Visit note: model-boat racing club, weedy pond.

When one of their racing boats capsizes it drifts out of reach, and somebody has to wade. They want a radio-controlled recovery boat: a small pontoon boat with an air propeller that fetches the casualty and pushes it ashore. The casualty floats by itself.

What they need:
- One boat, so a yearly volume of one.
- It must guide a hull up to 120 mm wide along at least 180 mm of its length, so that the hull can't slew away.
- Push: 0.7 N steadily, and 1.4 N for 20 seconds to break out of weed.
- It runs on the club's two-cell lithium packs, 7.4 V, and should last 0.35 hours at a steady 20 W.
- It must turn from a standstill.
- Nothing may reach lower than the undersides of the floats.
- The floats must lift at least three times the boat's weight, and keep doing so when one is holed.
- Ready to run it weighs no more than 600 g, because it is lifted out with a landing net.
- It travels in a crate of 480 x 330 x 260 mm inside.
- It answers to the club's two-channel 27.145 MHz AM transmitters and stops driving when the signal is lost.
- The electronics stay dry in spray. The pack is changed at the pond by hand, without tools.
- Parts and material should stay under 100 euros, without transmitter and charger.

The maker is a one-man model workshop. There is no money for moulds, and he does all the assembly himself with hand tools.

# The design

**What the pond asks for**

The casualty floats, so the payload is a push. For strength I take 2.1 N of thrust, which a full pack could give if the current limit failed. I also take a blocked propeller (0.083 N m) and a stalled steering drive (0.15 N m).

**Catching the casualty and staying afloat**

1. *An open fork.* A towing hook has to catch something on an upturned hull, and the hull then slews. Two parallel floats that run on ahead of the equipment guide it from both sides. Their centres are 195 mm apart, which leaves 135 mm clear. The fork is 207 mm deep, measured from the finger tab on the front of the box.

2. *Solid floats, 60 x 430 mm.* Three times 600 g needs 1.8 litres. Two 50 mm floats of this length give 1.69 litres, which is too little; 60 mm gives 2.4. The cross rods pierce them near the waterline, so a hollow float could flood. Solid closed-cell pool noodle can't, and at 33 kg/m³ the pair weighs 80 g.

3. *Rods that the foam grips.* Two aluminium tubes, 8 x 1 x 300 mm, pass through 7 mm bores, so no fittings are needed. A float pushed right under lifts with about 12 N. Its middle lies ahead of the front rod, which therefore takes about 15 N. At 35 mm from the box's support that is 15 MPa.

**A dry box without a mould**

4. *A bought clip-lid food box.* A moulded hull needs a tool, and a printed one has to be made watertight. A 150 mm polypropylene box brings its gasket and four hand-operated flaps, and suits the 100 euro aim. It stands on the rods. One 3 mm cord over the floats, under the rod ends and along two of the tub's lugs holds it down, so the tub has no holes.

5. *Four holes, all in the lid.* Two are for the pylon's screws, one for the aerial and one for the leads. A 2 mm polycarbonate deck plate under the lid backs them, carries the radio and serves as the drilling template.

**Pushing and turning**

6. *Propeller and motor.* A 125 mm propeller needs an ideal 4.2 W for 0.8 N. A 400-class motor at 0.012 N m and 8,500 rpm gives 10.7 W, so 39% efficiency is enough. At 0.024 N m and 12,000 rpm the same ratio gives 1.6 N. The motor drives the propeller directly. The controller holds it to 3.8 A, after 23 seconds at 7 A from cold.

7. *Swivel the whole motor.* An air rudder needs its own hinge and linkage; two motors need a second drive. Turning the motor 45° each way puts 0.57 N of the steady 0.8 N sideways, even at a standstill.

8. *The servo is the bearing.* The saddle sits on the horn of a 9 g servo. Thrust passes through the steering axis, so the servo mainly accelerates the motor. About 2 x 10⁻⁵ kg m² brought to 150° a second in 0.05 s takes 0.001 N m, against 0.05 N m rated. The tilting moment on its head matters more: 1.6 N x 20.9 mm = 0.033 N m, plus a gyroscopic moment from propeller and armature at that swing, about 0.014 N m on average and, with two blades, up to twice that at its peak. A separate bearing would relieve it, but adds parts and cost. I limit current and swing speed instead. That the head bears this isn't shown: it must be load-tested before release, and gets the separate bearing if it tilts or wears.

9. *Pylon height.* The shaft lies 88 mm above the lid, so the blade tips clear the lid by 25 mm. At full lock the blades pass the pylon by about 9 mm. The propeller has no guard and can cut whoever reaches for the boat. Before release it needs a cage that keeps fingers off the blades from all sides at every steering angle; thrust, weight, crate height and the load on the servo's head must then be checked again.

**Holding a pylon on polypropylene**

10. *Clamp it.* Glue holds poorly on this lid. Two 1.5 mm ABS plates are solvent-cemented to a printed ABS foot, and two screws from below clamp the lid between foot and deck plate. At full lock 2.1 N puts 0.13 N m forwards and 0.13 N m sideways on the foot, about 10 N on the aft screw. Each screw has an O-ring squeezed 20%.

11. *A servo that lifts out.* Its ears rest on two notched bearers, and its screws go into loose clamps below. With the screws out, case and lead come up without breaking the pylon.

12. *A maple saddle.* The motor turns about 9 W into heat. Maple doesn't soften under tight cable ties as a thermoplastic could.

**Leads, radio and power**

- The leads pass a 9 mm hole, potted with hot-melt that has a 13 mm head on each side.
- Above the lid, each motor lead has 122 mm of free length for a span of 97 mm at full lock. Pin and socket are exchanged between the two, so they can't be swapped.
- The servo lead is cut short, so no loop reaches the propeller. It unplugs on the pylon's foot.
- The aerial is drawn down on a brass spacer, so tightening its screw puts only the squeeze of its O-ring on the lid.
- The radio takes 27.145 MHz AM. Two transistors in series can each stop the motor. The boat wakes disarmed.
- The pack holds 7.4 V x 1.2 Ah = 8.9 Wh. Four fifths of that at 20 W lasts 0.355 h.

**Making one**

- Floats: sawn from noodle, bored in one jig.
- Cross rods: sawn, faced and chamfered to 6.6 mm to enter the foam.
- Deck plate, pylon plates: laser-cut. Both pylon plates are the same piece.
- Foot, bearers, clamps, radio case and cover: printed ABS, with the screw pilots in foot, clamps and case drilled.
- Saddle: milled from both sides, then varnished thinly against spray, so that the horn still enters its pocket.
- Radio board: etched and soldered. Tape strips: cut from sheet.
- Bought: box, motor, propeller with spinner, servo, aerial, pack, fuse, connectors, cord, fasteners and seals.

**Putting it together**

1. Push the rods through one float and slide on the other. Stand the tub on the rods, lash it and stick in the pack.
2. Build the radio. Cement the pylon.
3. Drill the lid through the deck plate. Screw down pylon and aerial; tape up the radio.
4. Pass the servo extension down and the motor leads up, then pot the hole.
5. Drop in the servo, slide in its clamps, screw it down and plug it in.
6. Push the propeller onto the motor. Fit horn and saddle, tie the motor down and plug in its leads.
7. Join the pack, switch on, shut the lid and arm from the transmitter.

Changing the servo costs two cable ties and leaves the seal closed.

**Check against the brief**

| Target | Verdict |
|---|---|
| One boat, no moulds | Met |
| Hull 120 mm wide, held over 180 mm | Met: 135 and 207 mm |
| 0.7 N steady, 1.4 N for 20 s | To be tested with the cage on; expected without it 0.8 N, and 1.6 N for 23 s from cold. The burst isn't shown for a motor warm from steady running: its heating must be worked out, and a larger motor fitted if it can't take 20 s |
| 0.35 h at 20 W, 7.4 V | To be tested; 0.355 h leaves no real margin, and holds for a 1,200 mAh pack with an XT30 plug. The club must still give its packs' capacity, size and plug; a smaller capacity misses the time |
| Turns from a standstill | To be tested |
| Nothing below the floats | Met: the cord's tail, the next lowest part, ends 17 mm higher |
| Lift three times the weight, also when holed | Met at the estimated mass: 4.7 times, solid foam |
| 600 g | 520 g estimated without the cage; to be weighed with it and the spray-proof servo |
| Crate 480 x 330 x 260 mm | To be checked with the cage, which has 25 mm of height left; 430 x 300 x 235 mm without it, aerial pushed in |
| 27.145 MHz, stop on lost signal | To be tested; receiver and firmware are untried |
| Dry in spray | Missed for the servo, whose electronics stand unsealed outside the box: a spray-proof servo must replace it before release, and its fit, weight and price have to be checked; to be tested for radio and pack |
| Pack changed by hand | Met: finger-tabbed flaps, hook-and-loop pad, pull-apart plug |
| 100 euros | Not costed; bought box, noodle floats and the servo as bearing serve it, but all parts, cage and new servo included, must be priced before release |

The model still lacks the propeller cage and still has the unsealed servo.

Trade-offs I accept, and points still open:
- The propeller has no brake, and there is no reverse.
- The motor is not sealed against water.
- The servo's own bearing carries the motor, if it passes its load test.
- The long fork puts the lift ahead of the weight, so the boat trims by the stern, an estimated 3°. Rod ends and cord then lie near the water and may pick up weed. That stays open: they must be tried in it, and need a smooth cover if they catch.
- A side push on the motor's connectors can bend its tabs.
- Food boxes vary, so the deck plate's outline must be checked against the one bought.

design.py (build123d, millimetres) builds the pieces and their assembly, and ends with product, the parts list, where each made piece names the folder of its shop programs. Its other words: bodies: what moves as one, the first standing still; joins: how the copies of a body hold; joints: a tree, each at 0 in the pose drawn; after: joints that move first; holds_by: the pair that keeps a setting, or hand, or load; flexible: thin and springy; stops: copies that meet at the end of a range; cables: drawn only; order: each copy with the way it comes from, and how far; show: about six seconds of the product at work; comes_out: pulls right out; bends: pressed aside as the other moves; in_place: wound, tied or threaded where it sits; yearly: how many are made in a year; spec: the ratings, loads, sizes and flows of such a product; aside: pushed off its place meanwhile; drives: what moves each axis; balances: it walks, flies, swims or balances. Part 1 of 2:

FILE: design.py
"""Radio-controlled recovery boat: two foam floats, a clip-lid box and a swivelling air propeller."""
from math import acos, atan2, cos, degrees, hypot, pi, radians, sin, tan

from build123d import *

# +x points to the fork's tips and +y to port; the origin lies on the floor under the middle of the box.

# Floats, cross rods and lashing
FLOAT_D, FLOAT_L = 60, 430  # solid pool noodle, which cannot flood
FLOAT_Y = 97.5  # centre line to each float's axis
STERN_X = -136
ROD_D, ROD_WALL, ROD_L, ROD_CHAMFER = 8, 1, 300, 0.7
ROD_X, ROD_Z = 52.5, FLOAT_D / 2
ROD_HOLE = ROD_D - 1  # the foam grips the rod, whose chamfer ends smaller than this
CORD_D = 3
CORD_BITE = 0.3  # how far the taut cord sinks into the foam
KNOT_X, KNOT_OUT, KNOT_DOWN = -35, 1.4, 1
KNOT_R, KNOT_CORD, KNOT_PITCH, KNOT_TAIL = 2.6, 2.8, 3.2, 9

# Bought clip-lid food box: its outlines are rounded squares about the same four centres, each named by half its width
CORNER = 54
SEAL_HALF = 72  # middle of the rim and of the gasket
TUB_Z, TUB_H = ROD_Z + ROD_D / 2, 46
TUB_WALL, TUB_FLOOR, TUB_DRAFT, BILGE_R = 1.4, 1.4, 4.5, 7
FLANGE_HALF, FLANGE_Z, FLANGE_T, FLANGE_EDGE = 75.4, 42, 1.2, 1  # heights in the tub count from its underside
LUG_L, LUG_Z, LUG_T, LUG_TIP = 92, 38.5, 1.5, 78.4  # on each side the flange's lip ends in a lug: the flap hooks under it, and the lashing lies on it
BARB, BARB_LAND, BARB_BACK, BARB_PLAY = 0.4, 0.3, 35, 0.1  # under each lug, with the angle of its back
GASKET_W, GASKET_T, GASKET_SQUEEZE = 4.2, 4.5, 0.9  # a hollow ring, squeezed 20% and drawn solid
LID_HALF, LID_T, LID_DEPTH, LID_EDGE = 75.4, 1.4, 6.8, 1.5
LID_RIB, LID_RIB_DEPTH = 1.2, 8  # inside the gasket; it enters the tub first
LID_Z = TUB_Z + TUB_H - GASKET_SQUEEZE + GASKET_T + LID_T
LID_PRESS = LID_Z - LID_DEPTH - TUB_Z - FLANGE_Z - FLANGE_T  # the gasket gives this much more before the skirt meets the flange
LID_LATCH = 2 * BARB  # pressed down so far, the flaps pass the barbs
LID_LIFT = 60  # clear of the tub; the battery's leads then let it be laid on the floats

# The lid's four flaps; their sizes count from the hinge, outward and down
FILM_R = 0.3  # the film hinge is drawn as a round edge that lies against the lid
HINGE_U, HINGE_DROP = LID_HALF + FILM_R, 3
HINGE_Z = LID_Z - HINGE_DROP
FLAP_L, FLAP_T, FLAP_CORNER, FLAP_OPEN = 98, 1.5, 4, 131
FLAP_END_H, FLAP_H, FLAP_SHOULDER, FLAP_BEND = 12.5, 15, 3.5, 2  # its depth at the ends and at the tab
FLAP_X = LUG_TIP + 0.3 - HINGE_U  # its inner face
CATCH = HINGE_Z - TUB_Z - LUG_Z  # hinge to the lug's underside
HOOK_Y, HOOK_L = 22.5, 27  # two hooks, each under a long slot with an upright one at its middle
HOOK_REACH, HOOK_LAND, HOOK_T = 2.6, 0.6, 1.5
SLOT_H, UPRIGHT_W, UPRIGHT_H = 2, 3, 6
TAB_ROOT, TAB_TIP, TAB_H, TAB_FLARE, TAB_R = 54, 20, 7, 45, 48  # finger tab

# Pylon
STEER_X, STEER, STEER_RANGE = -48.5, 10, 45  # steering axis, its angle as drawn, its swing each way
SERVO_Z = 141  # underside of the servo's ears
PLATE_T, PLATE_LEAN = 1.5, 7
PLATE_HEAD, PLATE_FOOT = 35, 46  # its length at head and foot
PLATE_HEAD_Y, PLATE_HEAD_Z = 6.2, 143  # inner edge of its head
PLATE_H = (PLATE_HEAD_Z - LID_Z) / cos(radians(PLATE_LEAN))  # along its slope
NOTCH_L, NOTCH_H = 23, 2
BEAD_L, BEAD_R, BEAD_X = 13, 4, (-55.5, -20)
FOOT_L, FOOT_H = 29, 12  # a block between the plates' feet, screwed down through the lid, since glue holds poorly on polypropylene
FOOT_SCREW_X, FOOT_PILOT, FOOT_PILOT_DEPTH, FOOT_HOLE = (-55.5, -37), 1.8, 9.8, 2.4
FOOT_RING, FOOT_RING_SEAT, FOOT_RING_RISE = (2, 1.5), 6.4, 0.6  # O-ring 2 x 1.5 in a countersink round each screw, squeezed 20%
FOOT_WASHER = (6, 2.7, 0.5)  # ISO 7089 M2.5: outside, bore, thickness
BEARER_H, BEARER_PLAY, BEARER_GLUE = 4, 0.3, 0.05
LEAD_NOTCH_W, LEAD_NOTCH_DEPTH = 5, 3.7  # with its screw out, the servo's lead comes up through the bearer
CLAMP_H, CLAMP_PILOT = 5.5, 1.6  # a loose bar under each bearer takes the screw
TENON, TENON_H, TENON_PLAY, TENON_LEAD = 3, 2, 0.1, 0.4  # tenons on the bearers and the foot lie flush in slots of the plates

# 9 g servo
SERVO_L, SERVO_W, SERVO_UP, SERVO_DOWN = 22.8, 12.2, 6.8, 15.9
SERVO_MID = 5.3  # output axis to the middle of the case
EAR_SPAN, EAR_T, EAR_PITCH, EAR_HOLE = 32.3, 2.5, 27.8, 2.1  # standard 9 g servo mount
COLLAR_D, COLLAR_H, GEAR_COVER_D, GEAR_COVER_X = 11.6, 4, 5.6, 6.6
SPLINE_D, SPLINE_ROOT, SPLINE_H, SPLINE_TEETH = 4.8, 4.4, 3, 21  # standard micro servo spline
SERVO_LEAD_Z, SERVO_WIRE = 4 - SERVO_DOWN, 1.1
HORN_HUB, HORN_H, HORN_WEB = 7.2, 3.5, 1
HORN_L, HORN_W, HORN_T, HORN_HOLES = 33, 5, 1.5, (6, 8.5, 11)
HORN_SCREW_X, HORN_HOLE, HORN_SCREW_HOLE = 14, 1.3, 2.2  # its outer holes are drilled out
HORN_Z = SERVO_Z + SERVO_UP + COLLAR_H + SPLINE_H + HORN_WEB  # the horn's upper face
PYLON_X = STEER_X + SERVO_MID
PYLON_AFT = PYLON_X - PLATE_HEAD / 2
BEARER_IN, BEARER_OUT = (EAR_PITCH - SERVO_L) / 2 - BEARER_PLAY, (PLATE_HEAD - EAR_PITCH) / 2  # from a servo screw to its bearer's two ends

# Saddle and motor; their heights count from the horn's upper face
SADDLE_L, SADDLE_W, SADDLE_T, COVE = 38, 22, 6, 1.5
POCKET_PLAY = 0.1
SADDLE_BORE, SADDLE_HOLE, SADDLE_CBORE, SADDLE_SEAT = 4.5, 2.2, 4.4, 1.3
NUT_D, NUT_FLATS, NUT_H, NUT_COLLAR, NUT_COLLAR_H = 2, 4, 1.6, (3.8, 3.2), 0.6  # ISO 10511 M2
MOTOR_D, MOTOR_L, MOTOR_BOSS, MOTOR_BOSS_H = 27.7, 37.8, 10, 2
MOTOR_SCREW, MOTOR_SCREW_X = 2.5, 8  # the 400 motor's two M2.5 holes
SHAFT_D, SHAFT_L = 2.3, 13.8
TERMINAL_X, TERMINAL_L, TERMINAL_W, TERMINAL_T = 9, 6, 2.8, 0.4
MOTOR_Z = SADDLE_T - HORN_T - COVE + MOTOR_D / 2
TIE_X, TIE_W, TIE_T, TIE_HEAD = 9.5, 3.6, 1.2, (6.4, 4.6, 6.2)
BULLET_D, BULLET_PIN, BULLET_PIN_L, BULLET_SLIT, BULLET_GRIP = 2.6, 2, 6, 0.4, 0.04  # standard 2 mm gold connector
BULLET_CUP, BULLET_PLUG_L, BULLET_SOCKET_L = 3, 4, 10.5  # solder cup, and each half's body with its cup
BULLET_Z = BULLET_CUP - MOTOR_L - TERMINAL_L  # along the motor's axis, where the connectors begin
BULLET_END = BULLET_Z - BULLET_PLUG_L - BULLET_SOCKET_L
SLEEVE_D, SLEEVE_TAIL = 3.6, 11  # each sleeve ends where the two halves meet; its tail grips the lead
CAPACITOR_D, CAPACITOR_T, CAPACITOR_Y, CAPACITOR_Z = 4, 2.2, 9, 2.5
POWER_WIRE = 2.1  # 1 mm2 lead in thin PVC, which takes hot-melt

# Push-on propeller with its spinner
PROP_D, PROP_PITCH = 125, 110
HUB_D, HUB_L, HUB_BORE = 11.5, 4.5, 6
BLADE_STEEPEST, BLADE_CAMBER = 36, 0.05
BLADE = [  # radius, chord, thickness, rake aft
    (3.6, 5.4, 3, 0), (9, 9, 2.6, 0), (17, 16, 2, 0), (27, 22, 1.6, 0.5), (38, 25, 1.3, 1),
    (48, 24, 1.2, 1.7), (55, 19.5, 1.1, 2.3), (59.5, 13.5, 1, 2.7), (61.5, 8, 1, 2.9), (PROP_D / 2, 2.6, 1, 3)]
SPINNER_D, SPINNER_L = 12, 11.5
NOSE_R = 2.8  # the spinner is an ogive with a round nose
OGIVE_R = (SPINNER_D ** 2 / 4 + (SPINNER_L - NOSE_R) ** 2 - NOSE_R ** 2) / (SPINNER_D - 2 * NOSE_R)
NOSE_START = (NOSE_R * (OGIVE_R - SPINNER_D / 2) / (OGIVE_R - NOSE_R), (SPINNER_L - NOSE_R) * OGIVE_R / (OGIVE_R - NOSE_R))
SPINNER_Z = 12  # motor's face to the spinner's shoulder
STEM_D, STEM_L, STEM_LEAD = HUB_BORE + 0.04, 7, 0.5  # tight in the hub
STEM_BEAD_D, STEM_BEAD_T, STUB_D = 7.4, 0.8, 5  # a bead on the stem takes the hub's thrust
SPINNER_BORE, SPINNER_DEPTH = SHAFT_D - 0.05, SHAFT_L + STEM_L - SPINNER_Z  # pushed on until the shaft bottoms

# Aerial and cable entry
AERIAL_X, AERIAL_Y = 10, 44.5
AERIAL_D, AERIAL_TUBE, AERIAL_SECTIONS, AERIAL_STEP, AERIAL_PULL = 5.2, 118.5, 5, 0.8, 1.3
AERIAL_TIP_D, AERIAL_TIP_H, AERIAL_FOOT, AERIAL_STROKE = 6.4, 5, 8, 105
AERIAL_WIRE = 1.2
AERIAL_FLANGE_D, AERIAL_FLANGE_T = 9, 1  # wide enough to cover its O-ring
AERIAL_SPACER_D, AERIAL_SPACER_L, AERIAL_HOLE = 5, 5, 5.1  # the screw draws the aerial down on a brass spacer, not on the plastic
AERIAL_RING = (AERIAL_SPACER_D, 2)  # O-ring 5 x 2 round the spacer, squeezed 20% between flange and lid
LARGE_WASHER_D, LARGE_WASHER_T = 9, 0.8  # ISO 7093 M3
WASHER_D, WASHER_BORE, WASHER_T = 7, 3.2, 0.5  # DIN 137 M3
TAG_D, TAG_T, TAG_L, TAG_W = 5.5, 0.3, 10.5, 3
DECK_T, DECK_CORNER = 2, 4  # a clear plate under the lid backs pylon and aerial, carries radio and fuse, and is the template for the lid's holes
DECK_OUTLINE = [(-68.5, -47), (-53, -47), (-53, -19), (-10, -19), (1, -30), (47, -30), (47, 30), (20, 57), (0, 57), (-38, 19), (-68.5, 19)]  # its aft edge lies at the lid's rib
DECK_Z = LID_Z - LID_T - DECK_T  # its underside
AERIAL_Z, TAG_Z = DECK_Z + AERIAL_SPACER_L, DECK_Z - LARGE_WASHER_T - TAG_T
ENTRY_X, SEAL_D, SEAL_H = -4.5, 13, 2
ENTRY_D = 9  # the hole passes a servo plug
ENTRY_POWER, ENTRY_SERVO = (2, 1.6), -1.5  # where the leads pass the seal

# Radio unit; its heights count from the board's underside
RADIO_X, RADIO_L, RADIO_W, RADIO_CORNER = 23.5, 42, 56, 2
TAPE_T, TAPE_GAP = 1, 0.8
CASE_WALL, CASE_ROOF, CASE_TOP = 1.4, 1.6, 14
COVER_T, SPACER_H, COVER_LIP, COVER_PLAY = 1.5, 2.4, 1.2, 0.3
VENT_L, VENT_W, VENT_PITCH, VENTS = 20, 2, 5, 6
BOARD_L, BOARD_W, BOARD_T, BOARD_CORNER = 38, 52, 1.6, 1
POST_PITCH, POST_D, POST_PILOT, POST_HOLE = (31, 45), 5, 1.8, 2.5
RADIO_Z = DECK_Z - TAPE_T - CASE_TOP
SERVO_SOCKET_Y, SERVO_SOCKET, SERVO_LEG = 14, (12.5, 10.2, 5.2), 11
SOCKET_L, SOCKET_W, SOCKET_H, SOCKET_DEPTH = 12.5, 10.2, 5.2, 6.5  # XT30 cable connector
POWER_PITCH, POWER_PIN, POWER_PLUG_L = 5, 2, 8  # XT30
SERVO_PITCH, SERVO_PIN, SERVO_HOLE, SERVO_PLUG = 2.54, 0.64, 1, (14, 7.9, 2.6)  # servo plug
EXTENSION_X = -44.5  # mouth of the extension lead's socket on the pylon's foot, where the servo unplugs
SWITCH_AT, SWITCH_BODY, SWITCH_LEVER, SWITCH_TRAVEL = (-2, -24), (8.6, 4.5, 4.4), (2, 4, 1.5), 2
SWITCH_PITCH, SWITCH_HOLE, SWITCH_PEG, SWITCH_PEG_HOLE = 2, 0.9, 4.1, 1.4
LEAD_X, LEAD_HOLE = -12.5, 1.6  # six leads are soldered into the board in one row
BATTERY_LEAD_Y, FUSE_LEAD_Y, MOTOR_LEAD_Y = (-14.5, -18), (-11, -7.5), (-4, 4)  # each pair with its plus first
AERIAL_PAD, AERIAL_PAD_HOLE = (-10, 21.5), 1
WIRE_Z, WIRE_GRIP = BOARD_T + 3 * POWER_WIRE, 0.2  # they leave the case at this height, pinched by a tongue of the cover
GATE_Y, GATE_W = (MOTOR_LEAD_Y[1] + BATTERY_LEAD_Y[1]) / 2, MOTOR_LEAD_Y[1] - BATTERY_LEAD_Y[1] + POWER_WIRE + 1  # their opening
FUSE_AT, FUSE_SIZE, FUSE_LEADS = (-60, -32), (8, 26, 8), 10

# Battery
BATTERY_AT, BATTERY_SIZE = (13, 21), (32, 60, 18)
PAD_SIZE = (25, 50, 2)
BATTERY_Z = TUB_Z + TUB_FLOOR + PAD_SIZE[2]
POWER_AT = (26, -40)  # the battery's connector lies free on the floor, and is lifted out to be pulled

UP = (Align.CENTER, Align.CENTER, Align.MIN)
DOWN = (Align.CENTER, Align.CENTER, Align.MAX)
FORWARD = (Align.MIN, Align.CENTER, Align.CENTER)
SIDES = (0, 90, 180, 270)

# Places
PLATE_FRAME = Location((PYLON_X, PLATE_HEAD_Y, PLATE_HEAD_Z), (PLATE_LEAN - 90, 0, 0))  # port plate: y runs down its slope, z outward
SERVO = Location((STEER_X, 0, SERVO_Z))
MOUNT = Location((STEER_X, 0, HORN_Z), (0, 0, STEER))
MOTOR = MOUNT * Plane((-MOTOR_L / 2, 0, MOTOR_Z), x_dir=(0, 1, 0), z_dir=(-1, 0, 0)).location
RADIO = Location((RADIO_X, 0, RADIO_Z))
EXTENSION = Location((EXTENSION_X, 0, LID_Z + FOOT_H + SERVO_SOCKET[2] / 2))
POWER = Location((*POWER_AT, TUB_Z + TUB_FLOOR + SOCKET_H / 2))
BULLETS = [MOTOR * Location((TERMINAL_X, 0, BULLET_Z - BULLET_PLUG_L), (180, 0, 0)),  # pin for the red lead, socket for the black: they cannot be swapped
           MOTOR * Location((-TERMINAL_X, 0, BULLET_Z - BULLET_SOCKET_L), (0, 0, 180))]


def outline(half, z):
    """One of the box's rounded squares, at height z."""
    with BuildSketch(Plane.XY.offset(z), mode=Mode.PRIVATE) as square:
        RectangleRounded(2 * half, 2 * half, half - CORNER)
    return square.sketch


def tub_half(z):
    """Half the width over the tub's wall, z above its underside."""
    return SEAL_HALF + TUB_WALL / 2 - (TUB_H - z) * tan(radians(TUB_DRAFT))


def plate_y(z):
    """Centre line to a pylon plate's inner face at height z."""
    return PLATE_HEAD_Y + (PLATE_HEAD_Z - z) * tan(radians(PLATE_LEAN))


def tangent_angle(y, z, radius, side):
    """Direction from a circle's centre to where a tangent from (y, z) touches it."""
    return atan2(z, y) + side * acos(radius / hypot(y, z))


def make_float():
    with BuildPart() as noodle:
        with BuildSketch(Plane.YZ):
            Circle(FLOAT_D / 2)
        extrude(amount=FLOAT_L)
        with BuildSketch(Plane.XZ):
            with Locations((-ROD_X - STERN_X, 0), (ROD_X - STERN_X, 0)):
                Circle(ROD_HOLE / 2)
        extrude(amount=FLOAT_D, both=True, mode=Mode.SUBTRACT)
    return noodle.part


def make_cross_rod():
    with BuildPart() as rod:
        with BuildSketch(Plane.XZ):
            Circle(ROD_D / 2)
            Circle(ROD_D / 2 - ROD_WALL, mode=Mode.SUBTRACT)
        extrude(amount=ROD_L / 2, both=True)
        chamfer(rod.edges().filter_by(GeomType.CIRCLE).group_by(SortBy.RADIUS)[-1], ROD_CHAMFER)
    return rod.part


def make_lashing():
    """One loop: along the tub's bow and stern lugs behind the flaps, over the floats and under the four rod ends."""
    wrap, bend = (FLOAT_D + CORD_D) / 2 - CORD_BITE, (ROD_D + CORD_D) / 2
    lug_x, lug_y, lug_z = FLANGE_HALF + CORD_D / 2, LUG_L / 2 + CORD_D / 4, TUB_Z + LUG_Z + LUG_T + CORD_D / 2
    corner_y, side_y, run_z = CORNER + CORD_D, FLOAT_Y + wrap, ROD_Z - bend
    fall = tan(tangent_angle(lug_y - FLOAT_Y, lug_z - ROD_Z, wrap, -1) - pi / 2)
    quarter = [(x, y, lug_z + fall * (y - lug_y)) for x, y in ((lug_x, lug_y), (lug_x, corner_y), (ROD_X + bend, side_y))] + [(ROD_X + bend, side_y, run_z)]
    port = quarter + [(-x, y, z) for x, y, z in reversed(quarter)]
    radii = [2 * CORD_D, lug_x - CORNER, wrap - 1, bend - 0.1]
    with BuildPart() as cord:
        with BuildLine():
            FilletPolyline((lug_x, 0, lug_z), *port, (-lug_x, 0, lug_z), radius=radii + radii[::-1])
        with BuildSketch(Plane((lug_x, 0, lug_z), z_dir=(0, 1, 0))):
            Circle(CORD_D / 2)
        sweep()
        mirror(about=Plane.XZ)
        knot = Vector(KNOT_X, -side_y - KNOT_OUT, run_z - KNOT_DOWN)  # the knot's two turns and its tail
        with BuildLine():
            turns = Helix(KNOT_PITCH, 2 * KNOT_PITCH, KNOT_R, center=knot - (KNOT_PITCH, 0, 0), direction=(1, 0, 0))
        with BuildSketch(Plane(turns @ 0, z_dir=turns % 0)):
            Circle(KNOT_CORD / 2)
        sweep(is_frenet=True)
        with Locations(Location(knot, (130, 12, 0))):
            Cylinder(KNOT_CORD / 2 - 0.1, KNOT_TAIL, align=UP)
    return cord.part


def make_tub():
    top, crest = FLANGE_Z + FLANGE_T, LUG_TIP - BARB_LAND
    with BuildPart() as tub:
        extrude(outline(tub_half(0), 0), TUB_H, taper=-TUB_DRAFT)
        fillet(tub.edges().group_by(Axis.Z)[0], BILGE_R)
        with BuildPart(mode=Mode.SUBTRACT) as room:
            extrude(outline(tub_half(TUB_FLOOR) - TUB_WALL, TUB_FLOOR), TUB_H, taper=-TUB_DRAFT)
            fillet(room.edges().group_by(Axis.Z)[0], BILGE_R - TUB_WALL)
        with BuildPart() as flange:  # with its turned-down lip
            extrude(outline(FLANGE_HALF, LUG_Z), top - LUG_Z)
            fillet(flange.edges().group_by(Axis.Z)[-1], FLANGE_EDGE)
            extrude(outline(FLANGE_HALF - FLANGE_T, LUG_Z), FLANGE_Z - LUG_Z, mode=Mode.SUBTRACT)
            extrude(outline(tub_half(top) - TUB_WALL / 2, FLANGE_Z), FLANGE_T, mode=Mode.SUBTRACT)
        for side in SIDES:  # a barbed lug for each flap
            with BuildSketch(Plane.XZ.rotated((0, 0, side))):
                Polygon((FLANGE_HALF, LUG_Z), (crest - BARB / tan(radians(BARB_BACK)), LUG_Z), (crest, LUG_Z - BARB), (LUG_TIP, LUG_Z - BARB),
                        (LUG_TIP, LUG_Z + LUG_T), (FLANGE_HALF, LUG_Z + LUG_T), align=None)
            extrude(amount=LUG_L / 2, both=True)
    return tub.part


def make_gasket():
    with BuildPart() as gasket:
        extrude(outline(SEAL_HALF + GASKET_W / 2, 0), GASKET_T)
        extrude(outline(SEAL_HALF - GASKET_W / 2, 0), GASKET_T, mode=Mode.SUBTRACT)
    return gasket.part


def deck_holes():
    """The four holes that lid and deck plate share: diameter and place."""
    return [*((FOOT_HOLE, (x, 0)) for x in FOOT_SCREW_X), (ENTRY_D, (ENTRY_X, 0)), (AERIAL_HOLE, (AERIAL_X, AERIAL_Y))]


def make_lid():
    """Its upper face lies on z = 0. It is as bought, but for the holes, which are drilled by hand through the deck plate."""
    channel = SEAL_HALF - GASKET_W / 2
    with BuildPart() as lid:
        extrude(outline(LID_HALF, 0), -LID_DEPTH)
        fillet(lid.edges().group_by(Axis.Z)[-1], LID_EDGE)
        extrude(outline(channel + GASKET_W, -LID_T), -LID_DEPTH, mode=Mode.SUBTRACT)
        extrude(outline(channel, -LID_T), LID_T - LID_RIB_DEPTH)  # inner rib
        extrude(outline(channel - LID_RIB, -LID_T), -LID_RIB_DEPTH, mode=Mode.SUBTRACT)
        for diameter, place in deck_holes():
            with Locations(place):
                Hole(diameter / 2)
    return lid.part


def make_flap():
    """It hangs from its hinge, the y axis; +x is outward."""
    flare, outer, low = radians(TAB_FLARE), FLAP_X + FLAP_T, -FLAP_H - TAB_H
    tab_x, tip = FLAP_X + TAB_H * tan(flare), FLAP_X - HOOK_REACH
    with BuildPart() as flap:
        with BuildSketch(Plane.XZ) as section:  # shoulder, plate and finger tab
            Polygon((0, -FILM_R), (FLAP_X, -FLAP_SHOULDER), (FLAP_X, -FLAP_H), (tab_x, low), (tab_x + FLAP_T * cos(flare), low + FLAP_T * sin(flare)),
                    (outer, FLAP_T * tan(flare / 2) - FLAP_H), (outer, FILM_R - FLAP_SHOULDER), (FILM_R / 2, FILM_R / 2), align=None)
            fillet(section.vertices().filter_by_position(Axis.X, FLAP_X, outer), FLAP_BEND)
            Circle(FILM_R)
        extrude(amount=FLAP_L / 2, both=True)
        with BuildSketch(Plane.YZ) as face:
            half = [(FLAP_L / 2, 1), (FLAP_L / 2, -FLAP_END_H), (TAB_ROOT / 2, -FLAP_H), (TAB_TIP / 2, low)]
            Polygon(*[(-y, z) for y, z in half], *reversed(half), align=None)
            fillet(face.vertices().group_by(Axis.Y)[2], FLAP_CORNER)
            fillet(face.vertices().group_by(Axis.Y)[0], TAB_R)
            with Locations((-HOOK_Y, -CATCH - BARB - BARB_PLAY), (HOOK_Y, -CATCH - BARB - BARB_PLAY)):
                Rectangle(HOOK_L, SLOT_H, align=(Align.CENTER, Align.MIN), mode=Mode.SUBTRACT)
                Rectangle(UPRIGHT_W, UPRIGHT_H, align=(Align.CENTER, Align.MIN), mode=Mode.SUBTRACT)
        extrude(amount=2 * tab_x, both=True, mode=Mode.INTERSECT)
        for y in (-HOOK_Y, HOOK_Y):  # each hook has a ramp at its tip, and a relief for the lug's barb
            with BuildSketch(Plane.XZ.offset(y)):
                ramp, relief = tip + 2 * BARB, -CATCH - BARB - BARB_PLAY
                Polygon((tip, relief), (tip, relief - HOOK_T / 3), (FLAP_X, relief - HOOK_T), (FLAP_X, relief),
                        (ramp + HOOK_LAND + (BARB + BARB_PLAY) / tan(radians(BARB_BACK)), relief), (ramp + HOOK_LAND, -CATCH), (ramp, -CATCH), align=None)
            extrude(amount=HOOK_L / 2, both=True)
    return flap.part


def make_deck_plate():
    with BuildPart() as plate:
        with BuildSketch() as blank:
            Polygon(*DECK_OUTLINE, align=None)
            fillet(blank.vertices(), DECK_CORNER)
            for diameter, place in deck_holes():
                with Locations(place):
                    Circle(diameter / 2, mode=Mode.SUBTRACT)
        extrude(amount=DECK_T)
    return plate.part


def make_pylon_plate():
    """Flat, with the middle of its head at the origin and its foot toward +y."""
    lean = radians(PLATE_LEAN)
    foot = (PLATE_HEAD_Z - SERVO_Z + BEARER_H) / cos(lean) + PLATE_T * tan(lean)  # where a level tenon ends
    with BuildPart() as plate:
        with BuildSketch():
            Polygon((-PLATE_HEAD / 2, 0), (PLATE_HEAD / 2, 0), (PLATE_FOOT - PLATE_HEAD / 2, PLATE_H), (-PLATE_HEAD / 2, PLATE_H), align=None)
            Rectangle(NOTCH_L, 2 * NOTCH_H, mode=Mode.SUBTRACT)
            with Locations(*[(side * EAR_PITCH / 2, foot + TENON_PLAY) for side in (-1, 1)]):
                Rectangle(TENON + 2 * TENON_PLAY, TENON_H / cos(lean) + PLATE_T * tan(lean) + 2 * TENON_PLAY, align=(Align.CENTER, Align.MAX), mode=Mode.SUBTRACT)
            with Locations((BEAD_X[0] - PYLON_X, PLATE_H)):  # for the foot's tenon, under a glue bead
                Rectangle(TENON + 2 * TENON_PLAY, 2 * (TENON_H / cos(lean) + TENON_PLAY), mode=Mode.SUBTRACT)
        extrude(amount=PLATE_T)
    return plate.part


def make_pylon_foot():
    """It stands on z = 0 between the two plates, with x as in the boat."""
    head, sole = (plate_y(z) - BEARER_GLUE for z in (LID_Z + FOOT_H, LID_Z))
    with BuildPart() as foot:
        with BuildSketch(Plane.YZ.offset(PYLON_AFT)):
            Polygon((-head, FOOT_H), (-sole, 0), (sole, 0), (head, FOOT_H), align=None)
        extrude(amount=FOOT_L)
        with BuildSketch() as tenons:
            with Locations((BEAD_X[0], 0)):
                Rectangle(TENON, 2 * (plate_y(LID_Z + TENON_H) + PLATE_T))
            chamfer(tenons.vertices(), TENON_LEAD)
        extrude(amount=TENON_H)
        with Locations(*[Location((x, 0, 0), (180, 0, 0)) for x in FOOT_SCREW_X]):
            CounterSinkHole(FOOT_PILOT / 2, FOOT_RING_SEAT / 2, FOOT_PILOT_DEPTH, counter_sink_angle=90)
    return foot.part


def make_glue_bead(lean):
    """A bead of hot-melt in the corner between the lid and a face that leans away from +y."""
    with BuildPart() as bead:
        with BuildSketch():
            Ellipse(BEAD_L / 2, BEAD_R)
            split(bisect_by=Plane.ZX)
        revolve(axis=Axis.X, revolution_arc=90 + lean)
    return bead.part


def make_servo_bearer():
    """It lies under one ear of the servo, with the screw on the z axis."""
    head, foot = (plate_y(z) - BEARER_GLUE for z in (SERVO_Z, SERVO_Z - BEARER_H))
    with BuildPart() as bearer:
        with BuildSketch(Plane.YZ.offset(-BEARER_IN)):
            Polygon((-head, 0), (-foot, -BEARER_H), (foot, -BEARER_H), (head, 0), align=None)
        extrude(amount=BEARER_IN + BEARER_OUT)
        with BuildSketch(Plane.XY.offset(-BEARER_H)) as tenons:
            Rectangle(TENON, 2 * (plate_y(SERVO_Z - BEARER_H + TENON_H) + PLATE_T))
            chamfer(tenons.vertices(), TENON_LEAD)
        extrude(amount=TENON_H)
        with BuildSketch():  # notch for the screw and the lead
            with Locations((-BEARER_IN, 0)):
                RectangleRounded(2 * LEAD_NOTCH_DEPTH, LEAD_NOTCH_W, 0.8)
        extrude(amount=-BEARER_H, mode=Mode.SUBTRACT)
    return bearer.part


def make_servo_clamp():
    """It bridges a bearer's notch from below; the plates and the servo's case keep it from turning."""
    with BuildPart() as clamp:
        with BuildSketch() as bar:
            with Locations((-BEARER_IN, 0)):
                Rectangle(BEARER_IN + BEARER_OUT, 2 * (plate_y(SERVO_Z - BEARER_H) - BEARER_PLAY), align=(Align.MIN, Align.CENTER))
            chamfer(bar.vertices(), TENON_LEAD)
        extrude(amount=-CLAMP_H)
        Hole(CLAMP_PILOT / 2)
    return clamp.part


def make_servo_case():
    with BuildPart() as case:
        with BuildSketch(Plane.XY.offset(-SERVO_DOWN)):
            with Locations((SERVO_MID, 0)):
                RectangleRounded(SERVO_L, SERVO_W, 0.6)
        extrude(amount=SERVO_DOWN + SERVO_UP)
        for z in (SERVO_UP - 3.2, SERVO_LEAD_Z + 1.7):  # seams between top, middle and floor
            with BuildSketch(Plane.XY.offset(z)):
                with Locations((SERVO_MID, 0)):
                    Rectangle(SERVO_L + 1, SERVO_W + 1)
                    Rectangle(SERVO_L - 0.5, SERVO_W - 0.5, mode=Mode.SUBTRACT)
            extrude(amount=0.25, mode=Mode.SUBTRACT)
        with BuildSketch():
            with Locations((SERVO_MID, 0)):
                RectangleRounded(EAR_SPAN, SERVO_W, 1)
                with GridLocations(EAR_PITCH, 0, 2, 1):
                    Circle(EAR_HOLE / 2, mode=Mode.SUBTRACT)
        extrude(amount=EAR_T)
        with BuildSketch(Plane.XY.offset(SERVO_UP)):
            Circle(COLLAR_D / 2)
            with Locations((GEAR_COVER_X, 0)):
                Circle(GEAR_COVER_D / 2)
        extrude(amount=COLLAR_H)
        with Locations((0, 0, SERVO_UP + COLLAR_H)):
            Hole(SPLINE_D / 2 + 0.03, COLLAR_H)
        with Locations((SERVO_MID - SERVO_L / 2, 0, SERVO_LEAD_Z)):  # the lead leaves here
            Box(1, 3 * SERVO_WIRE + 0.6, SERVO_WIRE + 0.6, mode=Mode.SUBTRACT)
    return case.part


def spline_teeth(z):
    with BuildSketch(Plane.XY.offset(z), mode=Mode.PRIVATE) as teeth:
        with BuildLine():
            Polyline([Vector((SPLINE_ROOT if k % 2 else SPLINE_D) / 2, 0).rotate(Axis.Z, 180 * k / SPLINE_TEETH) for k in range(2 * SPLINE_TEETH)], close=True)
        make_face()
    return teeth.sketch


def make_servo_output():
    with BuildPart() as output:
        with Locations((0, 0, SERVO_UP)):
            Cylinder(SPLINE_D / 2, COLLAR_H, align=UP)
        extrude(spline_teeth(SERVO_UP + COLLAR_H), SPLINE_H)
        with Locations((0, 0, SERVO_UP + COLLAR_H + SPLINE_H)):
            Hole(1, SPLINE_H + 2)  # M2
    return output.part


def make_servo_horn():
    """Its upper face lies on z = 0."""
    with BuildPart() as horn:
        Cylinder(HORN_HUB / 2, HORN_H, align=DOWN)
        with BuildSketch():
            SlotOverall(HORN_L, HORN_W)
            with Locations(*[(side * x, 0) for x in HORN_HOLES for side in (-1, 1)]):
                Circle(HORN_HOLE / 2, mode=Mode.SUBTRACT)
            with GridLocations(2 * HORN_SCREW_X, 0, 2, 1):
                Circle(HORN_SCREW_HOLE / 2, mode=Mode.SUBTRACT)
        extrude(amount=-HORN_T)
        extrude(spline_teeth(-HORN_WEB), -HORN_H, mode=Mode.SUBTRACT)
        Hole(1.1)
    return horn.part


def make_saddle():
    """The floor of the horn's pocket lies on z = 0."""
    with BuildPart() as saddle:
        with BuildSketch(Plane.XY.offset(-HORN_T)):
            Rectangle(SADDLE_L, SADDLE_W)
        extrude(amount=SADDLE_T)
        with BuildSketch(Plane.YZ):  # cove for the motor
            with Locations((0, MOTOR_Z)):
                Circle(MOTOR_D / 2)
        extrude(amount=SADDLE_L, both=True, mode=Mode.SUBTRACT)
        with BuildSketch():  # pocket for the horn
            SlotOverall(HORN_L + 2 * POCKET_PLAY, HORN_W + 2 * POCKET_PLAY)
            Circle(HORN_HUB / 2 + POCKET_PLAY)
        extrude(amount=-HORN_T, mode=Mode.SUBTRACT)
        Hole(SADDLE_BORE / 2)  # way to the horn's screw
        with Locations((0, 0, SADDLE_T - HORN_T)):
            with GridLocations(2 * HORN_SCREW_X, 0, 2, 1):
                CounterBoreHole(SADDLE_HOLE / 2, SADDLE_CBORE / 2, SADDLE_T - HORN_T - SADDLE_SEAT)
    return saddle.part


def make_motor():
    """The face round the shaft lies on z = 0 and the can below it."""
    with BuildPart() as motor:
        Cylinder(MOTOR_D / 2, MOTOR_L, align=DOWN)
        fillet(motor.edges().group_by(Axis.Z)[-1], 1.5)
        chamfer(motor.edges().group_by(Axis.Z)[0], 0.3)
        with BuildSketch(Plane.XY.offset(-MOTOR_L)):  # the end plate lies inside the can's rim
            Circle(MOTOR_D / 2 - 1)
        extrude(amount=0.5, mode=Mode.SUBTRACT)
        Cylinder(MOTOR_BOSS / 2, MOTOR_BOSS_H, align=UP)  # housings of the two bronze bushes
        with Locations((0, 0, 0.5 - MOTOR_L)):
            Cylinder(MOTOR_BOSS / 2, MOTOR_BOSS_H + 1, align=DOWN)
            with GridLocations(2 * TERMINAL_X, 0, 2, 1):
                Box(TERMINAL_T, TERMINAL_W, TERMINAL_L + 0.5, align=DOWN)
        fillet(motor.edges().filter_by(GeomType.CIRCLE).group_by(Axis.Z)[0], 0.8)
        Hole(SHAFT_D / 2 + 0.02)
        with GridLocations(2 * MOTOR_SCREW_X, 0, 2, 1):
            Hole(MOTOR_SCREW / 2, 3)
        with GridLocations(0, 2 * MOTOR_SCREW_X + 2, 1, 2):  # cooling holes
            Hole(2, 3)
        with PolarLocations(MOTOR_D / 2, 4, start_angle=45):  # dents that stop the magnets
            with Locations((0, 0, -4)):
                Box(0.8, 2.5, 1.5, mode=Mode.SUBTRACT)
    return motor.part


def make_motor_shaft():
    with BuildPart() as shaft:
        with Locations((0, 0, SHAFT_L)):
            Cylinder(SHAFT_D / 2, SHAFT_L + MOTOR_L + MOTOR_BOSS_H + 1, align=DOWN)
        chamfer(shaft.edges().filter_by(GeomType.CIRCLE), 0.2)
    return shaft.part


def make_cable_tie():
    """Drawn tight round motor, saddle and horn; the motor's axis is x."""
    corner = (SADDLE_W / 2, -MOTOR_Z - HORN_T)
    touch = Vector(MOTOR_D / 2, 0).rotate(Axis.Z, degrees(tangent_angle(*corner, MOTOR_D / 2, 1)))
    with BuildPart() as tie:
        with BuildSketch(Plane.YZ):
            with BuildLine():
                Polyline((-touch.X, touch.Y), (-corner[0], corner[1]), corner, touch)
                ThreePointArc(touch, (0, MOTOR_D / 2), (-touch.X, touch.Y))
            bundle = make_face()
            offset(amount=TIE_T)
            add(bundle, mode=Mode.SUBTRACT)
        extrude(amount=TIE_W / 2, both=True)
        with BuildSketch(Plane.YZ):  # ratchet head
            with Locations((-corner[0] - TIE_T / 2, corner[1] - TIE_HEAD[1] / 2)):
                RectangleRounded(*TIE_HEAD[:2], 0.8)
        extrude(amount=TIE_HEAD[2] / 2, both=True)
    return tie.part


def make_motor_plug():
    """The pin of a 2 mm gold connector points to +z; the flat of its solder cup takes a terminal or a lead."""
    with BuildPart() as plug:
        Cylinder(BULLET_PIN / 2, BULLET_PIN_L, align=UP)
        chamfer(plug.edges().group_by(Axis.Z)[-1], 0.4)
        Box(BULLET_SLIT, BULLET_D, BULLET_PIN_L, align=UP, mode=Mode.SUBTRACT)  # its two halves spring together
        Cylinder(BULLET_D / 2, BULLET_PLUG_L, align=DOWN)
        with Locations((TERMINAL_T / 2, 0, -BULLET_PLUG_L)):
            Box(BULLET_D, BULLET_D, BULLET_CUP, align=(Align.MAX, Align.CENTER, Align.MIN), mode=Mode.SUBTRACT)
    return plug.part


def make_motor_socket():
    """Its mouth lies on z = 0 and its solder cup above."""
    with BuildPart() as socket:
        Cylinder(BULLET_D / 2, BULLET_SOCKET_L, align=UP)
        Cylinder((BULLET_PIN - BULLET_GRIP) / 2, BULLET_PIN_L + 0.5, align=UP, mode=Mode.SUBTRACT)
        with Locations((TERMINAL_T / 2, 0, BULLET_SOCKET_L)):
            Box(BULLET_D, BULLET_D, BULLET_CUP, align=(Align.MAX, Align.CENTER, Align.MAX), mode=Mode.SUBTRACT)
    return socket.part


def make_sleeve(body, tail):
    """Heat-shrink on the body of one half of a connector, which stands on z = 0, and on its lead below."""
    with BuildPart() as sleeve:
        with Locations((0, 0, body)):
            Cylinder(SLEEVE_D / 2, body + tail, align=DOWN)
        Hole(POWER_WIRE / 2 + 0.02)
        Cylinder(BULLET_D / 2 + 0.02, body, align=UP, mode=Mode.SUBTRACT)
    return sleeve.part


def make_capacitor():
    """A ceramic disc whose two leads lie against the motor's terminals."""
    lead = 0.5
    with BuildPart() as capacitor:
        with Locations((0, CAPACITOR_Y)):
            Cylinder(CAPACITOR_D / 2, CAPACITOR_T)
        fillet(capacitor.edges().filter_by(GeomType.CIRCLE), 0.8)
        x = TERMINAL_X - (TERMINAL_T + lead) / 2
        with BuildLine():
            FilletPolyline((-x, -TERMINAL_W / 2), (-x, CAPACITOR_Y), (x, CAPACITOR_Y), (x, -TERMINAL_W / 2), radius=3)
        with BuildSketch(Plane((-x, -TERMINAL_W / 2, 0), z_dir=(0, 1, 0))):
            Circle(lead / 2)
        sweep()
    return capacitor.part


def make_spinner():
    """Its shoulder lies on z = 0, the nose above and the stem below."""
    with BuildPart() as spinner:
        with BuildSketch(Plane.XZ):
            with BuildLine():
                Polyline((0, SPINNER_L), (0, SPINNER_DEPTH - STEM_L), (SPINNER_BORE / 2, SPINNER_DEPTH - STEM_L),
                         (SPINNER_BORE / 2, STEM_LEAD - STEM_L), (SPINNER_BORE / 2 + STEM_LEAD, -STEM_L), (STUB_D / 2, -STEM_L),
                         (STUB_D / 2, -HUB_L - STEM_BEAD_T), (STEM_BEAD_D / 2, -HUB_L - STEM_BEAD_T), (STEM_BEAD_D / 2, -HUB_L),
                         (STEM_D / 2, -HUB_L), (STEM_D / 2, 0), (SPINNER_D / 2, 0))
                RadiusArc((SPINNER_D / 2, 0), NOSE_START, -OGIVE_R)
                RadiusArc(NOSE_START, (0, SPINNER_L), -NOSE_R)
            make_face()
        revolve(axis=Axis.Z)
    return spinner.part


def make_propeller():
    """Two cambered blades along y; +z is aft, and the hub's aft face lies on z = 0."""
    with BuildPart() as propeller:
        for radius, chord, thickness, rake in BLADE:
            angle = min(degrees(atan2(PROP_PITCH, 2 * pi * radius)), BLADE_STEEPEST)
            station = Plane((0, radius, rake - HUB_L / 2), x_dir=(cos(radians(angle)), 0, -sin(radians(angle))), z_dir=(0, 1, 0))
            with BuildSketch(station):
                with BuildLine(mode=Mode.PRIVATE):
                    half, rise = (chord - thickness) / 2, BLADE_CAMBER * (chord - thickness)
                    camber = ThreePointArc((-half, -rise / 2), (0, rise / 2), (half, -rise / 2))
                SlotArc(camber, thickness)
        blade = loft()
        add(blade, rotation=(0, 0, 180))
        Cylinder(HUB_D / 2, HUB_L, align=DOWN)
        Cylinder(SPINNER_D / 2 + 0.2, HUB_L, align=UP, mode=Mode.SUBTRACT)  # clear of the spinner
        Hole(HUB_BORE / 2)
        chamfer(propeller.edges().filter_by(GeomType.CIRCLE).filter_by(lambda e: abs(e.radius - HUB_BORE / 2) < 0.01).sort_by(Axis.Z)[-1], STEM_LEAD)
    return propeller.part


def make_aerial_tube():
    with BuildPart() as tube:
        Cylinder(AERIAL_D / 2, AERIAL_TUBE, align=UP)
        fillet(tube.edges().group_by(Axis.Z)[-1], 0.2)
        Cylinder(AERIAL_FLANGE_D / 2, AERIAL_FLANGE_T, align=UP)
        with Locations((0, 0, AERIAL_FOOT)):
            Cylinder((AERIAL_D - AERIAL_STEP) / 2 + 0.03, AERIAL_TUBE, align=UP, mode=Mode.SUBTRACT)
        Cylinder(1.5, AERIAL_FOOT - 1.5, align=UP, mode=Mode.SUBTRACT)  # M3
    return tube.part


def make_aerial_sections():
    with BuildPart() as sections:
        with Locations((0, 0, AERIAL_FOOT)):
            for k in range(1, AERIAL_SECTIONS):
                Cylinder((AERIAL_D - AERIAL_STEP * k) / 2, AERIAL_TUBE - AERIAL_FOOT + k * AERIAL_PULL, align=UP)
        with Locations((0, 0, AERIAL_TUBE + (AERIAL_SECTIONS - 1) * AERIAL_PULL)):
            Cylinder(AERIAL_TIP_D / 2, AERIAL_TIP_H, align=UP)
        fillet(sections.edges().group_by(Axis.Z)[-1], 2.4)
    return sections.part


def make_o_ring(bore, cord):
    with BuildPart() as ring:
        Torus((bore + cord) / 2, cord / 2)
    return ring.part


def make_aerial_spacer():
    with BuildPart() as spacer:
        Cylinder(AERIAL_SPACER_D / 2, AERIAL_SPACER_L, align=UP)
        chamfer(spacer.edges().filter_by(GeomType.CIRCLE), 0.2)
        Hole(WASHER_BORE / 2)
    return spacer.part


def make_washer(outside, bore, thickness):
    with BuildPart() as washer:
        Cylinder(outside / 2, thickness, align=UP)
        Hole(bore / 2)
    return washer.part


def make_solder_tag():
    with BuildPart() as tag:
        with BuildSketch():
            Circle(TAG_D / 2)
            SlotCenterPoint((TAG_L / 2, 0), (TAG_L, 0), TAG_W)
            Circle(1.6, mode=Mode.SUBTRACT)
            with Locations((TAG_L, 0)):
                Circle(0.7, mode=Mode.SUBTRACT)
        extrude(amount=TAG_T)
    return tag.part


def make_cable_seal():
    """Hot-melt round the five leads: a head above the lid and one under the deck plate hold it like a rivet."""
    under = DECK_Z - LID_Z
    with BuildPart() as seal:
        with BuildSketch(Plane.XZ):
            with BuildLine():
                TangentArc((0, SEAL_H), (SEAL_D / 2, 0), tangent=(1, 0))
                Polyline((SEAL_D / 2, 0), (ENTRY_D / 2, 0), (ENTRY_D / 2, under), (SEAL_D / 2, under))
                TangentArc((0, under - SEAL_H), (SEAL_D / 2, under), tangent=(1, 0))
                Line((0, under - SEAL_H), (0, SEAL_H))
            make_face()
        revolve(axis=Axis.Z)
        with BuildSketch():
            with Locations(ENTRY_POWER, (ENTRY_POWER[0], -ENTRY_POWER[1])):
                Circle(POWER_WIRE / 2)
            with Locations((ENTRY_SERVO, 0)):
                SlotOverall(3 * SERVO_WIRE, SERVO_WIRE, rotation=90)
        extrude(amount=SEAL_H - under, both=True, mode=Mode.SUBTRACT)
    return seal.part


def make_tape_strip():
    with BuildPart() as strip:
        with BuildSketch():
            Rectangle((RADIO_L - TAPE_GAP) / 2, RADIO_W)
        extrude(amount=TAPE_T)
    return strip.part


def make_radio_case():
    """Open below; the board goes in against its four posts."""
    ceiling = CASE_TOP - CASE_ROOF
    with BuildPart() as case:
        with BuildSketch(Plane.XY.offset(-SPACER_H)):
            RectangleRounded(RADIO_L, RADIO_W, RADIO_CORNER)
        extrude(amount=SPACER_H + CASE_TOP)
        with BuildSketch(Plane.XY.offset(-SPACER_H)):
            RectangleRounded(RADIO_L - 2 * CASE_WALL, RADIO_W - 2 * CASE_WALL, RADIO_CORNER - CASE_WALL)
        extrude(amount=SPACER_H + ceiling, mode=Mode.SUBTRACT)
        with BuildSketch(Plane.XY.offset(BOARD_T)):
            with GridLocations(*POST_PITCH, 2, 2):
                Circle(POST_D / 2)
                Circle(POST_PILOT / 2, mode=Mode.SUBTRACT)
        extrude(amount=ceiling - BOARD_T)
        wall = 2 * CASE_WALL + 0.4
        with Locations((-RADIO_L / 2, SERVO_SOCKET_Y, -SPACER_H)):
            Box(wall, SERVO_SOCKET[1] + 0.6, SPACER_H + BOARD_T + SERVO_SOCKET[2] + 0.3, align=UP, mode=Mode.SUBTRACT)
        with Locations((-RADIO_L / 2, GATE_Y, -SPACER_H)):  # leads of battery, fuse and motor
            Box(wall, GATE_W, SPACER_H + WIRE_Z + (POWER_WIRE - WIRE_GRIP) / 2, align=UP, mode=Mode.SUBTRACT)
        with Locations((AERIAL_PAD[0], RADIO_W / 2, -SPACER_H)):  # aerial lead
            Box(AERIAL_WIRE + 1.3, wall, SPACER_H + WIRE_Z, align=UP, mode=Mode.SUBTRACT)
        with Locations((SWITCH_AT[0], -RADIO_W / 2, -SPACER_H)):  # switch lever
            Box(SWITCH_LEVER[0] + SWITCH_TRAVEL + 1, wall, SPACER_H + BOARD_T + SWITCH_BODY[2], align=UP, mode=Mode.SUBTRACT)
    return case.part


def make_radio_cover():
    inside = (RADIO_L - 2 * (CASE_WALL + COVER_PLAY), RADIO_W - 2 * (CASE_WALL + COVER_PLAY))
    with BuildPart() as cover:
        with BuildSketch(Plane.XY.offset(-SPACER_H)):
            RectangleRounded(RADIO_L, RADIO_W, RADIO_CORNER)
            with GridLocations(0, VENT_PITCH, 1, VENTS):
                SlotOverall(VENT_L, VENT_W, mode=Mode.SUBTRACT)
        extrude(amount=-COVER_T)
        with BuildSketch(Plane.XY.offset(-SPACER_H)):  # lip that locates it in the case
            RectangleRounded(*inside, RADIO_CORNER - CASE_WALL)
            Rectangle(inside[0] - 2 * CASE_WALL, inside[1] - 2 * CASE_WALL, mode=Mode.SUBTRACT)
        extrude(amount=COVER_LIP)
        with Locations((-RADIO_L / 2, GATE_Y, -SPACER_H)):  # tongue that shuts the leads' opening and grips them
            Box(CASE_WALL, GATE_W - 2 * COVER_PLAY, SPACER_H + WIRE_Z - (POWER_WIRE - WIRE_GRIP) / 2, align=(Align.MIN, Align.CENTER, Align.MIN))
        with GridLocations(*POST_PITCH, 2, 2):
            Cylinder(POST_D / 2 + 0.2, SPACER_H, align=DOWN)
            Hole(POST_HOLE / 2)
    return cover.part


def board_holes():
    """Each soldered part's holes: their diameter and their places."""
    x, y = SWITCH_AT
    return {
        "battery": (LEAD_HOLE, [(LEAD_X, lead_y) for lead_y in BATTERY_LEAD_Y]),
        "fuse": (LEAD_HOLE, [(LEAD_X, lead_y) for lead_y in FUSE_LEAD_Y]),
        "motor": (LEAD_HOLE, [(LEAD_X, lead_y) for lead_y in MOTOR_LEAD_Y]),
        "servo": (SERVO_HOLE, [(SERVO_LEG - RADIO_L / 2, SERVO_SOCKET_Y + k * SERVO_PITCH) for k in (1, 0, -1)]),  # signal first, at the key
        "switch": (SWITCH_HOLE, [(x + k * SWITCH_PITCH, y) for k in (-1, 0, 1)]),
        "switch frame": (SWITCH_PEG_HOLE, [(x - SWITCH_PEG, y), (x + SWITCH_PEG, y)]),
        "aerial": (AERIAL_PAD_HOLE, [AERIAL_PAD]),
    }

def make_radio_board():
    with BuildPart() as board:
        with BuildSketch():
            RectangleRounded(BOARD_L, BOARD_W, BOARD_CORNER)
            with GridLocations(*POST_PITCH, 2, 2):
                Circle(POST_HOLE / 2, mode=Mode.SUBTRACT)
            for diameter, places in board_holes().values():
                with Locations(*places):
                    Circle(diameter / 2, mode=Mode.SUBTRACT)
        extrude(amount=BOARD_T)
    return board.part


def keyed_nose(play):
    """Section of an XT30 plug's nose: two corners are cut off, so that it goes in one way only."""
    with BuildSketch(Plane.YZ, mode=Mode.PRIVATE) as nose:
        Rectangle(SOCKET_W - 1.6 - play, SOCKET_H - 1.4 - play)
        chamfer(nose.vertices().group_by(Axis.X)[0], 1)
    return nose.sketch


def make_power_socket():
    """The XT30 half with pins, on the radio's leads, which takes the battery's plug. Its mouth lies at the origin and faces -x."""
    with BuildPart() as socket:
        Box(SOCKET_L, SOCKET_W, SOCKET_H, align=FORWARD)
        extrude(keyed_nose(0), SOCKET_DEPTH, mode=Mode.SUBTRACT)
        with BuildSketch(Plane.YZ.offset(1)):
            with GridLocations(POWER_PITCH, 0, 2, 1):
                Circle(POWER_PIN / 2)
        extrude(amount=SOCKET_DEPTH)
    return socket.part


def make_power_plug():
    """The XT30 half with sleeves, which is the live side."""
    with BuildPart() as plug:
        with BuildSketch(Plane.YZ):
            RectangleRounded(SOCKET_W, SOCKET_H, 0.8)
        extrude(amount=-POWER_PLUG_L)
        extrude(keyed_nose(0.1), SOCKET_DEPTH - 0.3)
        with BuildSketch(Plane.YZ):
            with GridLocations(POWER_PITCH, 0, 2, 1):
                Circle(POWER_PIN / 2)
        extrude(amount=SOCKET_DEPTH, mode=Mode.SUBTRACT)
    return plug.part


def servo_plug_section(x, play):
    """A three-way servo plug with a key rib beside its signal pin."""
    with BuildSketch(Plane.YZ.offset(x), mode=Mode.PRIVATE) as section:
        Rectangle(SERVO_PLUG[1] + play, SERVO_PLUG[2] + play)
        with Locations((SERVO_PLUG[1] / 2 - 0.4, SERVO_PLUG[2] / 2)):
            Rectangle(0.8 + play, 1.2 + play)
    return section.sketch


def make_servo_socket(on_board):
    """Its mouth lies at the origin and faces -x; the one on the board has legs."""
    with BuildPart() as socket:
        Box(*SERVO_SOCKET, align=FORWARD)
        extrude(servo_plug_section(0, 0.1), SOCKET_DEPTH, mode=Mode.SUBTRACT)
        with BuildSketch(Plane.YZ.offset(1)):
            with GridLocations(SERVO_PITCH, 0, 3, 1):
                Circle(SERVO_PIN / 2)
        extrude(amount=SOCKET_DEPTH)
        if on_board:
            with Locations((SERVO_LEG, 0, -SERVO_SOCKET[2] / 2)):
                with GridLocations(0, SERVO_PITCH, 1, 3):
                    Cylinder(SERVO_HOLE / 2 - 0.1, BOARD_T + 1, align=DOWN)
    return socket.part


def make_servo_plug():
    with BuildPart() as plug:
        extrude(servo_plug_section(SOCKET_DEPTH, 0), -SERVO_PLUG[0])
        with BuildSketch(Plane.YZ):
            with GridLocations(SERVO_PITCH, 0, 3, 1):
                Circle(SERVO_PIN / 2)
        extrude(amount=SOCKET_DEPTH, mode=Mode.SUBTRACT)
    return plug.part


def make_switch_body():
    with BuildPart() as body:
        Box(*SWITCH_BODY, align=UP)
        with Locations((0, -SWITCH_BODY[1] / 2, SWITCH_BODY[2] / 2)):
            Box(SWITCH_LEVER[0] + SWITCH_TRAVEL, 2, SWITCH_LEVER[2] + 0.2, mode=Mode.SUBTRACT)
        with GridLocations(SWITCH_PITCH, 0, 3, 1):
            Box(0.6, 0.4, BOARD_T + 1, align=DOWN)
        with GridLocations(2 * SWITCH_PEG, 0, 2, 1):
            Box(0.3, 1.1, BOARD_T + 1, align=DOWN)
    return body.part


def make_switch_lever():
    with BuildPart() as lever:
        with Locations((-SWITCH_TRAVEL / 2, 0.95 - SWITCH_BODY[1] / 2, SWITCH_BODY[2] / 2)):
            Box(SWITCH_LEVER[0], SWITCH_LEVER[1] + 0.95, SWITCH_LEVER[2], align=(Align.CENTER, Align.MAX, Align.CENTER))
    return lever.part


def make_fuse_holder():
    with BuildPart() as holder:
        Box(*FUSE_SIZE, align=DOWN)
        fillet(holder.edges().filter_by(Axis.Z), 1.5)
        with Locations((0, 0, -FUSE_SIZE[2])):  # the fuse's grip
            Box(3.8, 11, 3, align=DOWN)
    return holder.part


def make_battery():
    with BuildPart() as pack:
        Box(*BATTERY_SIZE, align=UP)
        fillet(pack.edges(), 2.5)
    return pack.part


def make_battery_pad():
    with BuildPart() as pad:
        Box(*PAD_SIZE, align=UP)
    return pad.part


def make_screw(d, length, head_d, head_h, point):
    """A cross-recessed pan head screw; it bears on z = 0 and points to -z."""
    with BuildPart() as screw:
        with BuildSketch(Plane.XZ):
            Polygon((0, -length), (0.1 * d if point > d / 2 else d / 2 - point, -length), (d / 2, point - length), (d / 2, 0),
                    (head_d / 2, 0), (head_d / 2, head_h / 2), (head_d / 3, head_h), (0, head_h), align=None)
        revolve(axis=Axis.Z)
        with BuildSketch(Plane.XY.offset(head_h)):
            Rectangle(d, d / 4)
            Rectangle(d / 4, d)
        extrude(amount=-0.6 * head_h, mode=Mode.SUBTRACT)
    return screw.part


def make_lock_nut():
    with BuildPart() as nut:
        with BuildSketch():
            RegularPolygon(NUT_FLATS / 2, 6, major_radius=False)
        extrude(amount=NUT_H)
        with Locations((0, 0, NUT_H)):
            Cone(NUT_COLLAR[0] / 2, NUT_COLLAR[1] / 2, NUT_COLLAR_H, align=UP)
        Hole(NUT_D / 2)
    return nut.part


def point(place, x=0, y=0, z=0):
    return list((place * Pos(x, y, z)).position)


def way(place, x=0, y=0, z=0):
    return list((place * Pos(x, y, z)).position - place.position)


if __name__ == "__main__":
    noodle, rod, flap, plate, bearer, clamp = make_float(), make_cross_rod(), make_flap(), make_pylon_plate(), make_servo_bearer(), make_servo_clamp()
    outer_bead, inner_bead = make_glue_bead(PLATE_LEAN), make_glue_bead(-PLATE_LEAN)
    tie, strip, servo_plug, foot_ring, foot_washer = make_cable_tie(), make_tape_strip(), make_servo_plug(), make_o_ring(*FOOT_RING), make_washer(*FOOT_WASHER)
    servo_screw, saddle_screw, long_screw = make_screw(2, 12, 3.8, 1.66, 1.6), make_screw(2, 6, 4, 1.6, 0.25), make_screw(2.2, 13, 4.2, 1.83, 1.76)
    bullet_plug, bullet_socket, nut, foot_y = make_motor_plug(), make_motor_socket(), make_lock_nut(), plate_y(LID_Z)
    assembly = Compound(children=[
        *[Location((STERN_X, y, ROD_Z)) * noodle for y in (-FLOAT_Y, FLOAT_Y)],  # Float
        *[Location((x, 0, ROD_Z)) * rod for x in (-ROD_X, ROD_X)],  # Cross rod
        Location() * make_lashing(),  # Lashing-1
        Location((0, 0, TUB_Z)) * make_tub(),  # Tub-1
        Location((0, 0, LID_Z - LID_T - GASKET_T)) * make_gasket(),  # Gasket-1
        Location((0, 0, LID_Z)) * make_lid(),  # Lid-1
        *[Rot(0, 0, side) * Pos(HINGE_U, 0, HINGE_Z) * flap for side in SIDES],  # Flap
        Location((0, 0, DECK_Z)) * make_deck_plate(),  # Deck plate-1
        Location((0, 0, LID_Z)) * make_pylon_foot(),  # Pylon foot-1
        *[Location((x, 0, LID_Z + FOOT_RING_RISE)) * foot_ring for x in FOOT_SCREW_X],  # Foot O-ring
        *[Location((x, 0, DECK_Z), (180, 0, 0)) * foot_washer for x in FOOT_SCREW_X],  # Foot washer
        *[Location((x, 0, DECK_Z - FOOT_WASHER[2]), (180, 0, 0)) * long_screw for x in FOOT_SCREW_X],  # Foot screw
        PLATE_FRAME * plate,  # Pylon plate-1
        Location((PYLON_X, -PLATE_HEAD_Y, PLATE_HEAD_Z), (-PLATE_LEAN - 90, 0, 0)) * Pos(0, 0, -PLATE_T) * plate,  # Pylon plate-2
        *[Location((x, side * (foot_y + PLATE_T / cos(radians(PLATE_LEAN))), LID_Z), (0, 0, 90 - 90 * side)) * outer_bead for side in (1, -1) for x in BEAD_X],  # Outer glue bead
        *[Location((BEAD_X[1], side * foot_y, LID_Z), (0, 0, 90 + 90 * side)) * inner_bead for side in (1, -1)],  # Inner glue bead
        *[Location((PYLON_X + side * EAR_PITCH / 2, 0, SERVO_Z), (0, 0, 90 - 90 * side)) * bearer for side in (-1, 1)],  # Servo bearer
        *[Location((PYLON_X + side * EAR_PITCH / 2, 0, SERVO_Z - BEARER_H), (0, 0, 90 - 90 * side)) * clamp for side in (-1, 1)],  # Servo clamp
        SERVO * make_servo_case(),  # Servo case-1
        SERVO * Rot(0, 0, STEER) * make_servo_output(),  # Servo output-1
        *[Location((PYLON_X + side * EAR_PITCH / 2, 0, SERVO_Z + EAR_T)) * servo_screw for side in (-1, 1)],  # Servo screw
        MOUNT * make_servo_horn(),  # Servo horn-1
        MOUNT * make_screw(2, 5, 4, 1.6, 0.25),  # Horn screw-1
        MOUNT * make_saddle(),  # Saddle-1
        *[MOUNT * Pos(x, 0, SADDLE_SEAT) * saddle_screw for x in (-HORN_SCREW_X, HORN_SCREW_X)],  # Saddle screw
        *[MOUNT * Location((x, 0, -HORN_T), (180, 0, 0)) * nut for x in (-HORN_SCREW_X, HORN_SCREW_X)],  # Saddle nut
        MOTOR * make_motor(),  # Motor-1
        MOTOR * make_motor_shaft(),  # Motor shaft-1
        *[MOUNT * Rot(0, 0, turn) * Pos(TIE_X, 0, MOTOR_Z) * tie for turn in (0, 180)],  # Cable tie
        *[place * bullet_plug for place in BULLETS],  # Motor plug
        *[place * bullet_socket for place in BULLETS],  # Motor socket
        MOTOR * Pos(TERMINAL_X, 0, BULLET_END) * make_sleeve(BULLET_SOCKET_L, SLEEVE_TAIL),  # Sleeve-1
        MOTOR * Pos(-TERMINAL_X, 0, BULLET_END) * make_sleeve(BULLET_PLUG_L, SLEEVE_TAIL),  # Plug sleeve-1
        BULLETS[1] * make_sleeve(BULLET_SOCKET_L - BULLET_CUP, 0),  # Socket sleeve-1
        MOTOR * Pos(0, 0, -MOTOR_L - CAPACITOR_Z) * make_capacitor(),  # Capacitor-1
        MOTOR * Pos(0, 0, SPINNER_Z) * make_spinner(),  # Spinner-1
        MOTOR * Pos(0, 0, SPINNER_Z) * make_propeller(),  # Propeller-1
        Location((AERIAL_X, AERIAL_Y, (LID_Z + AERIAL_Z) / 2)) * make_o_ring(*AERIAL_RING),  # O-ring-1
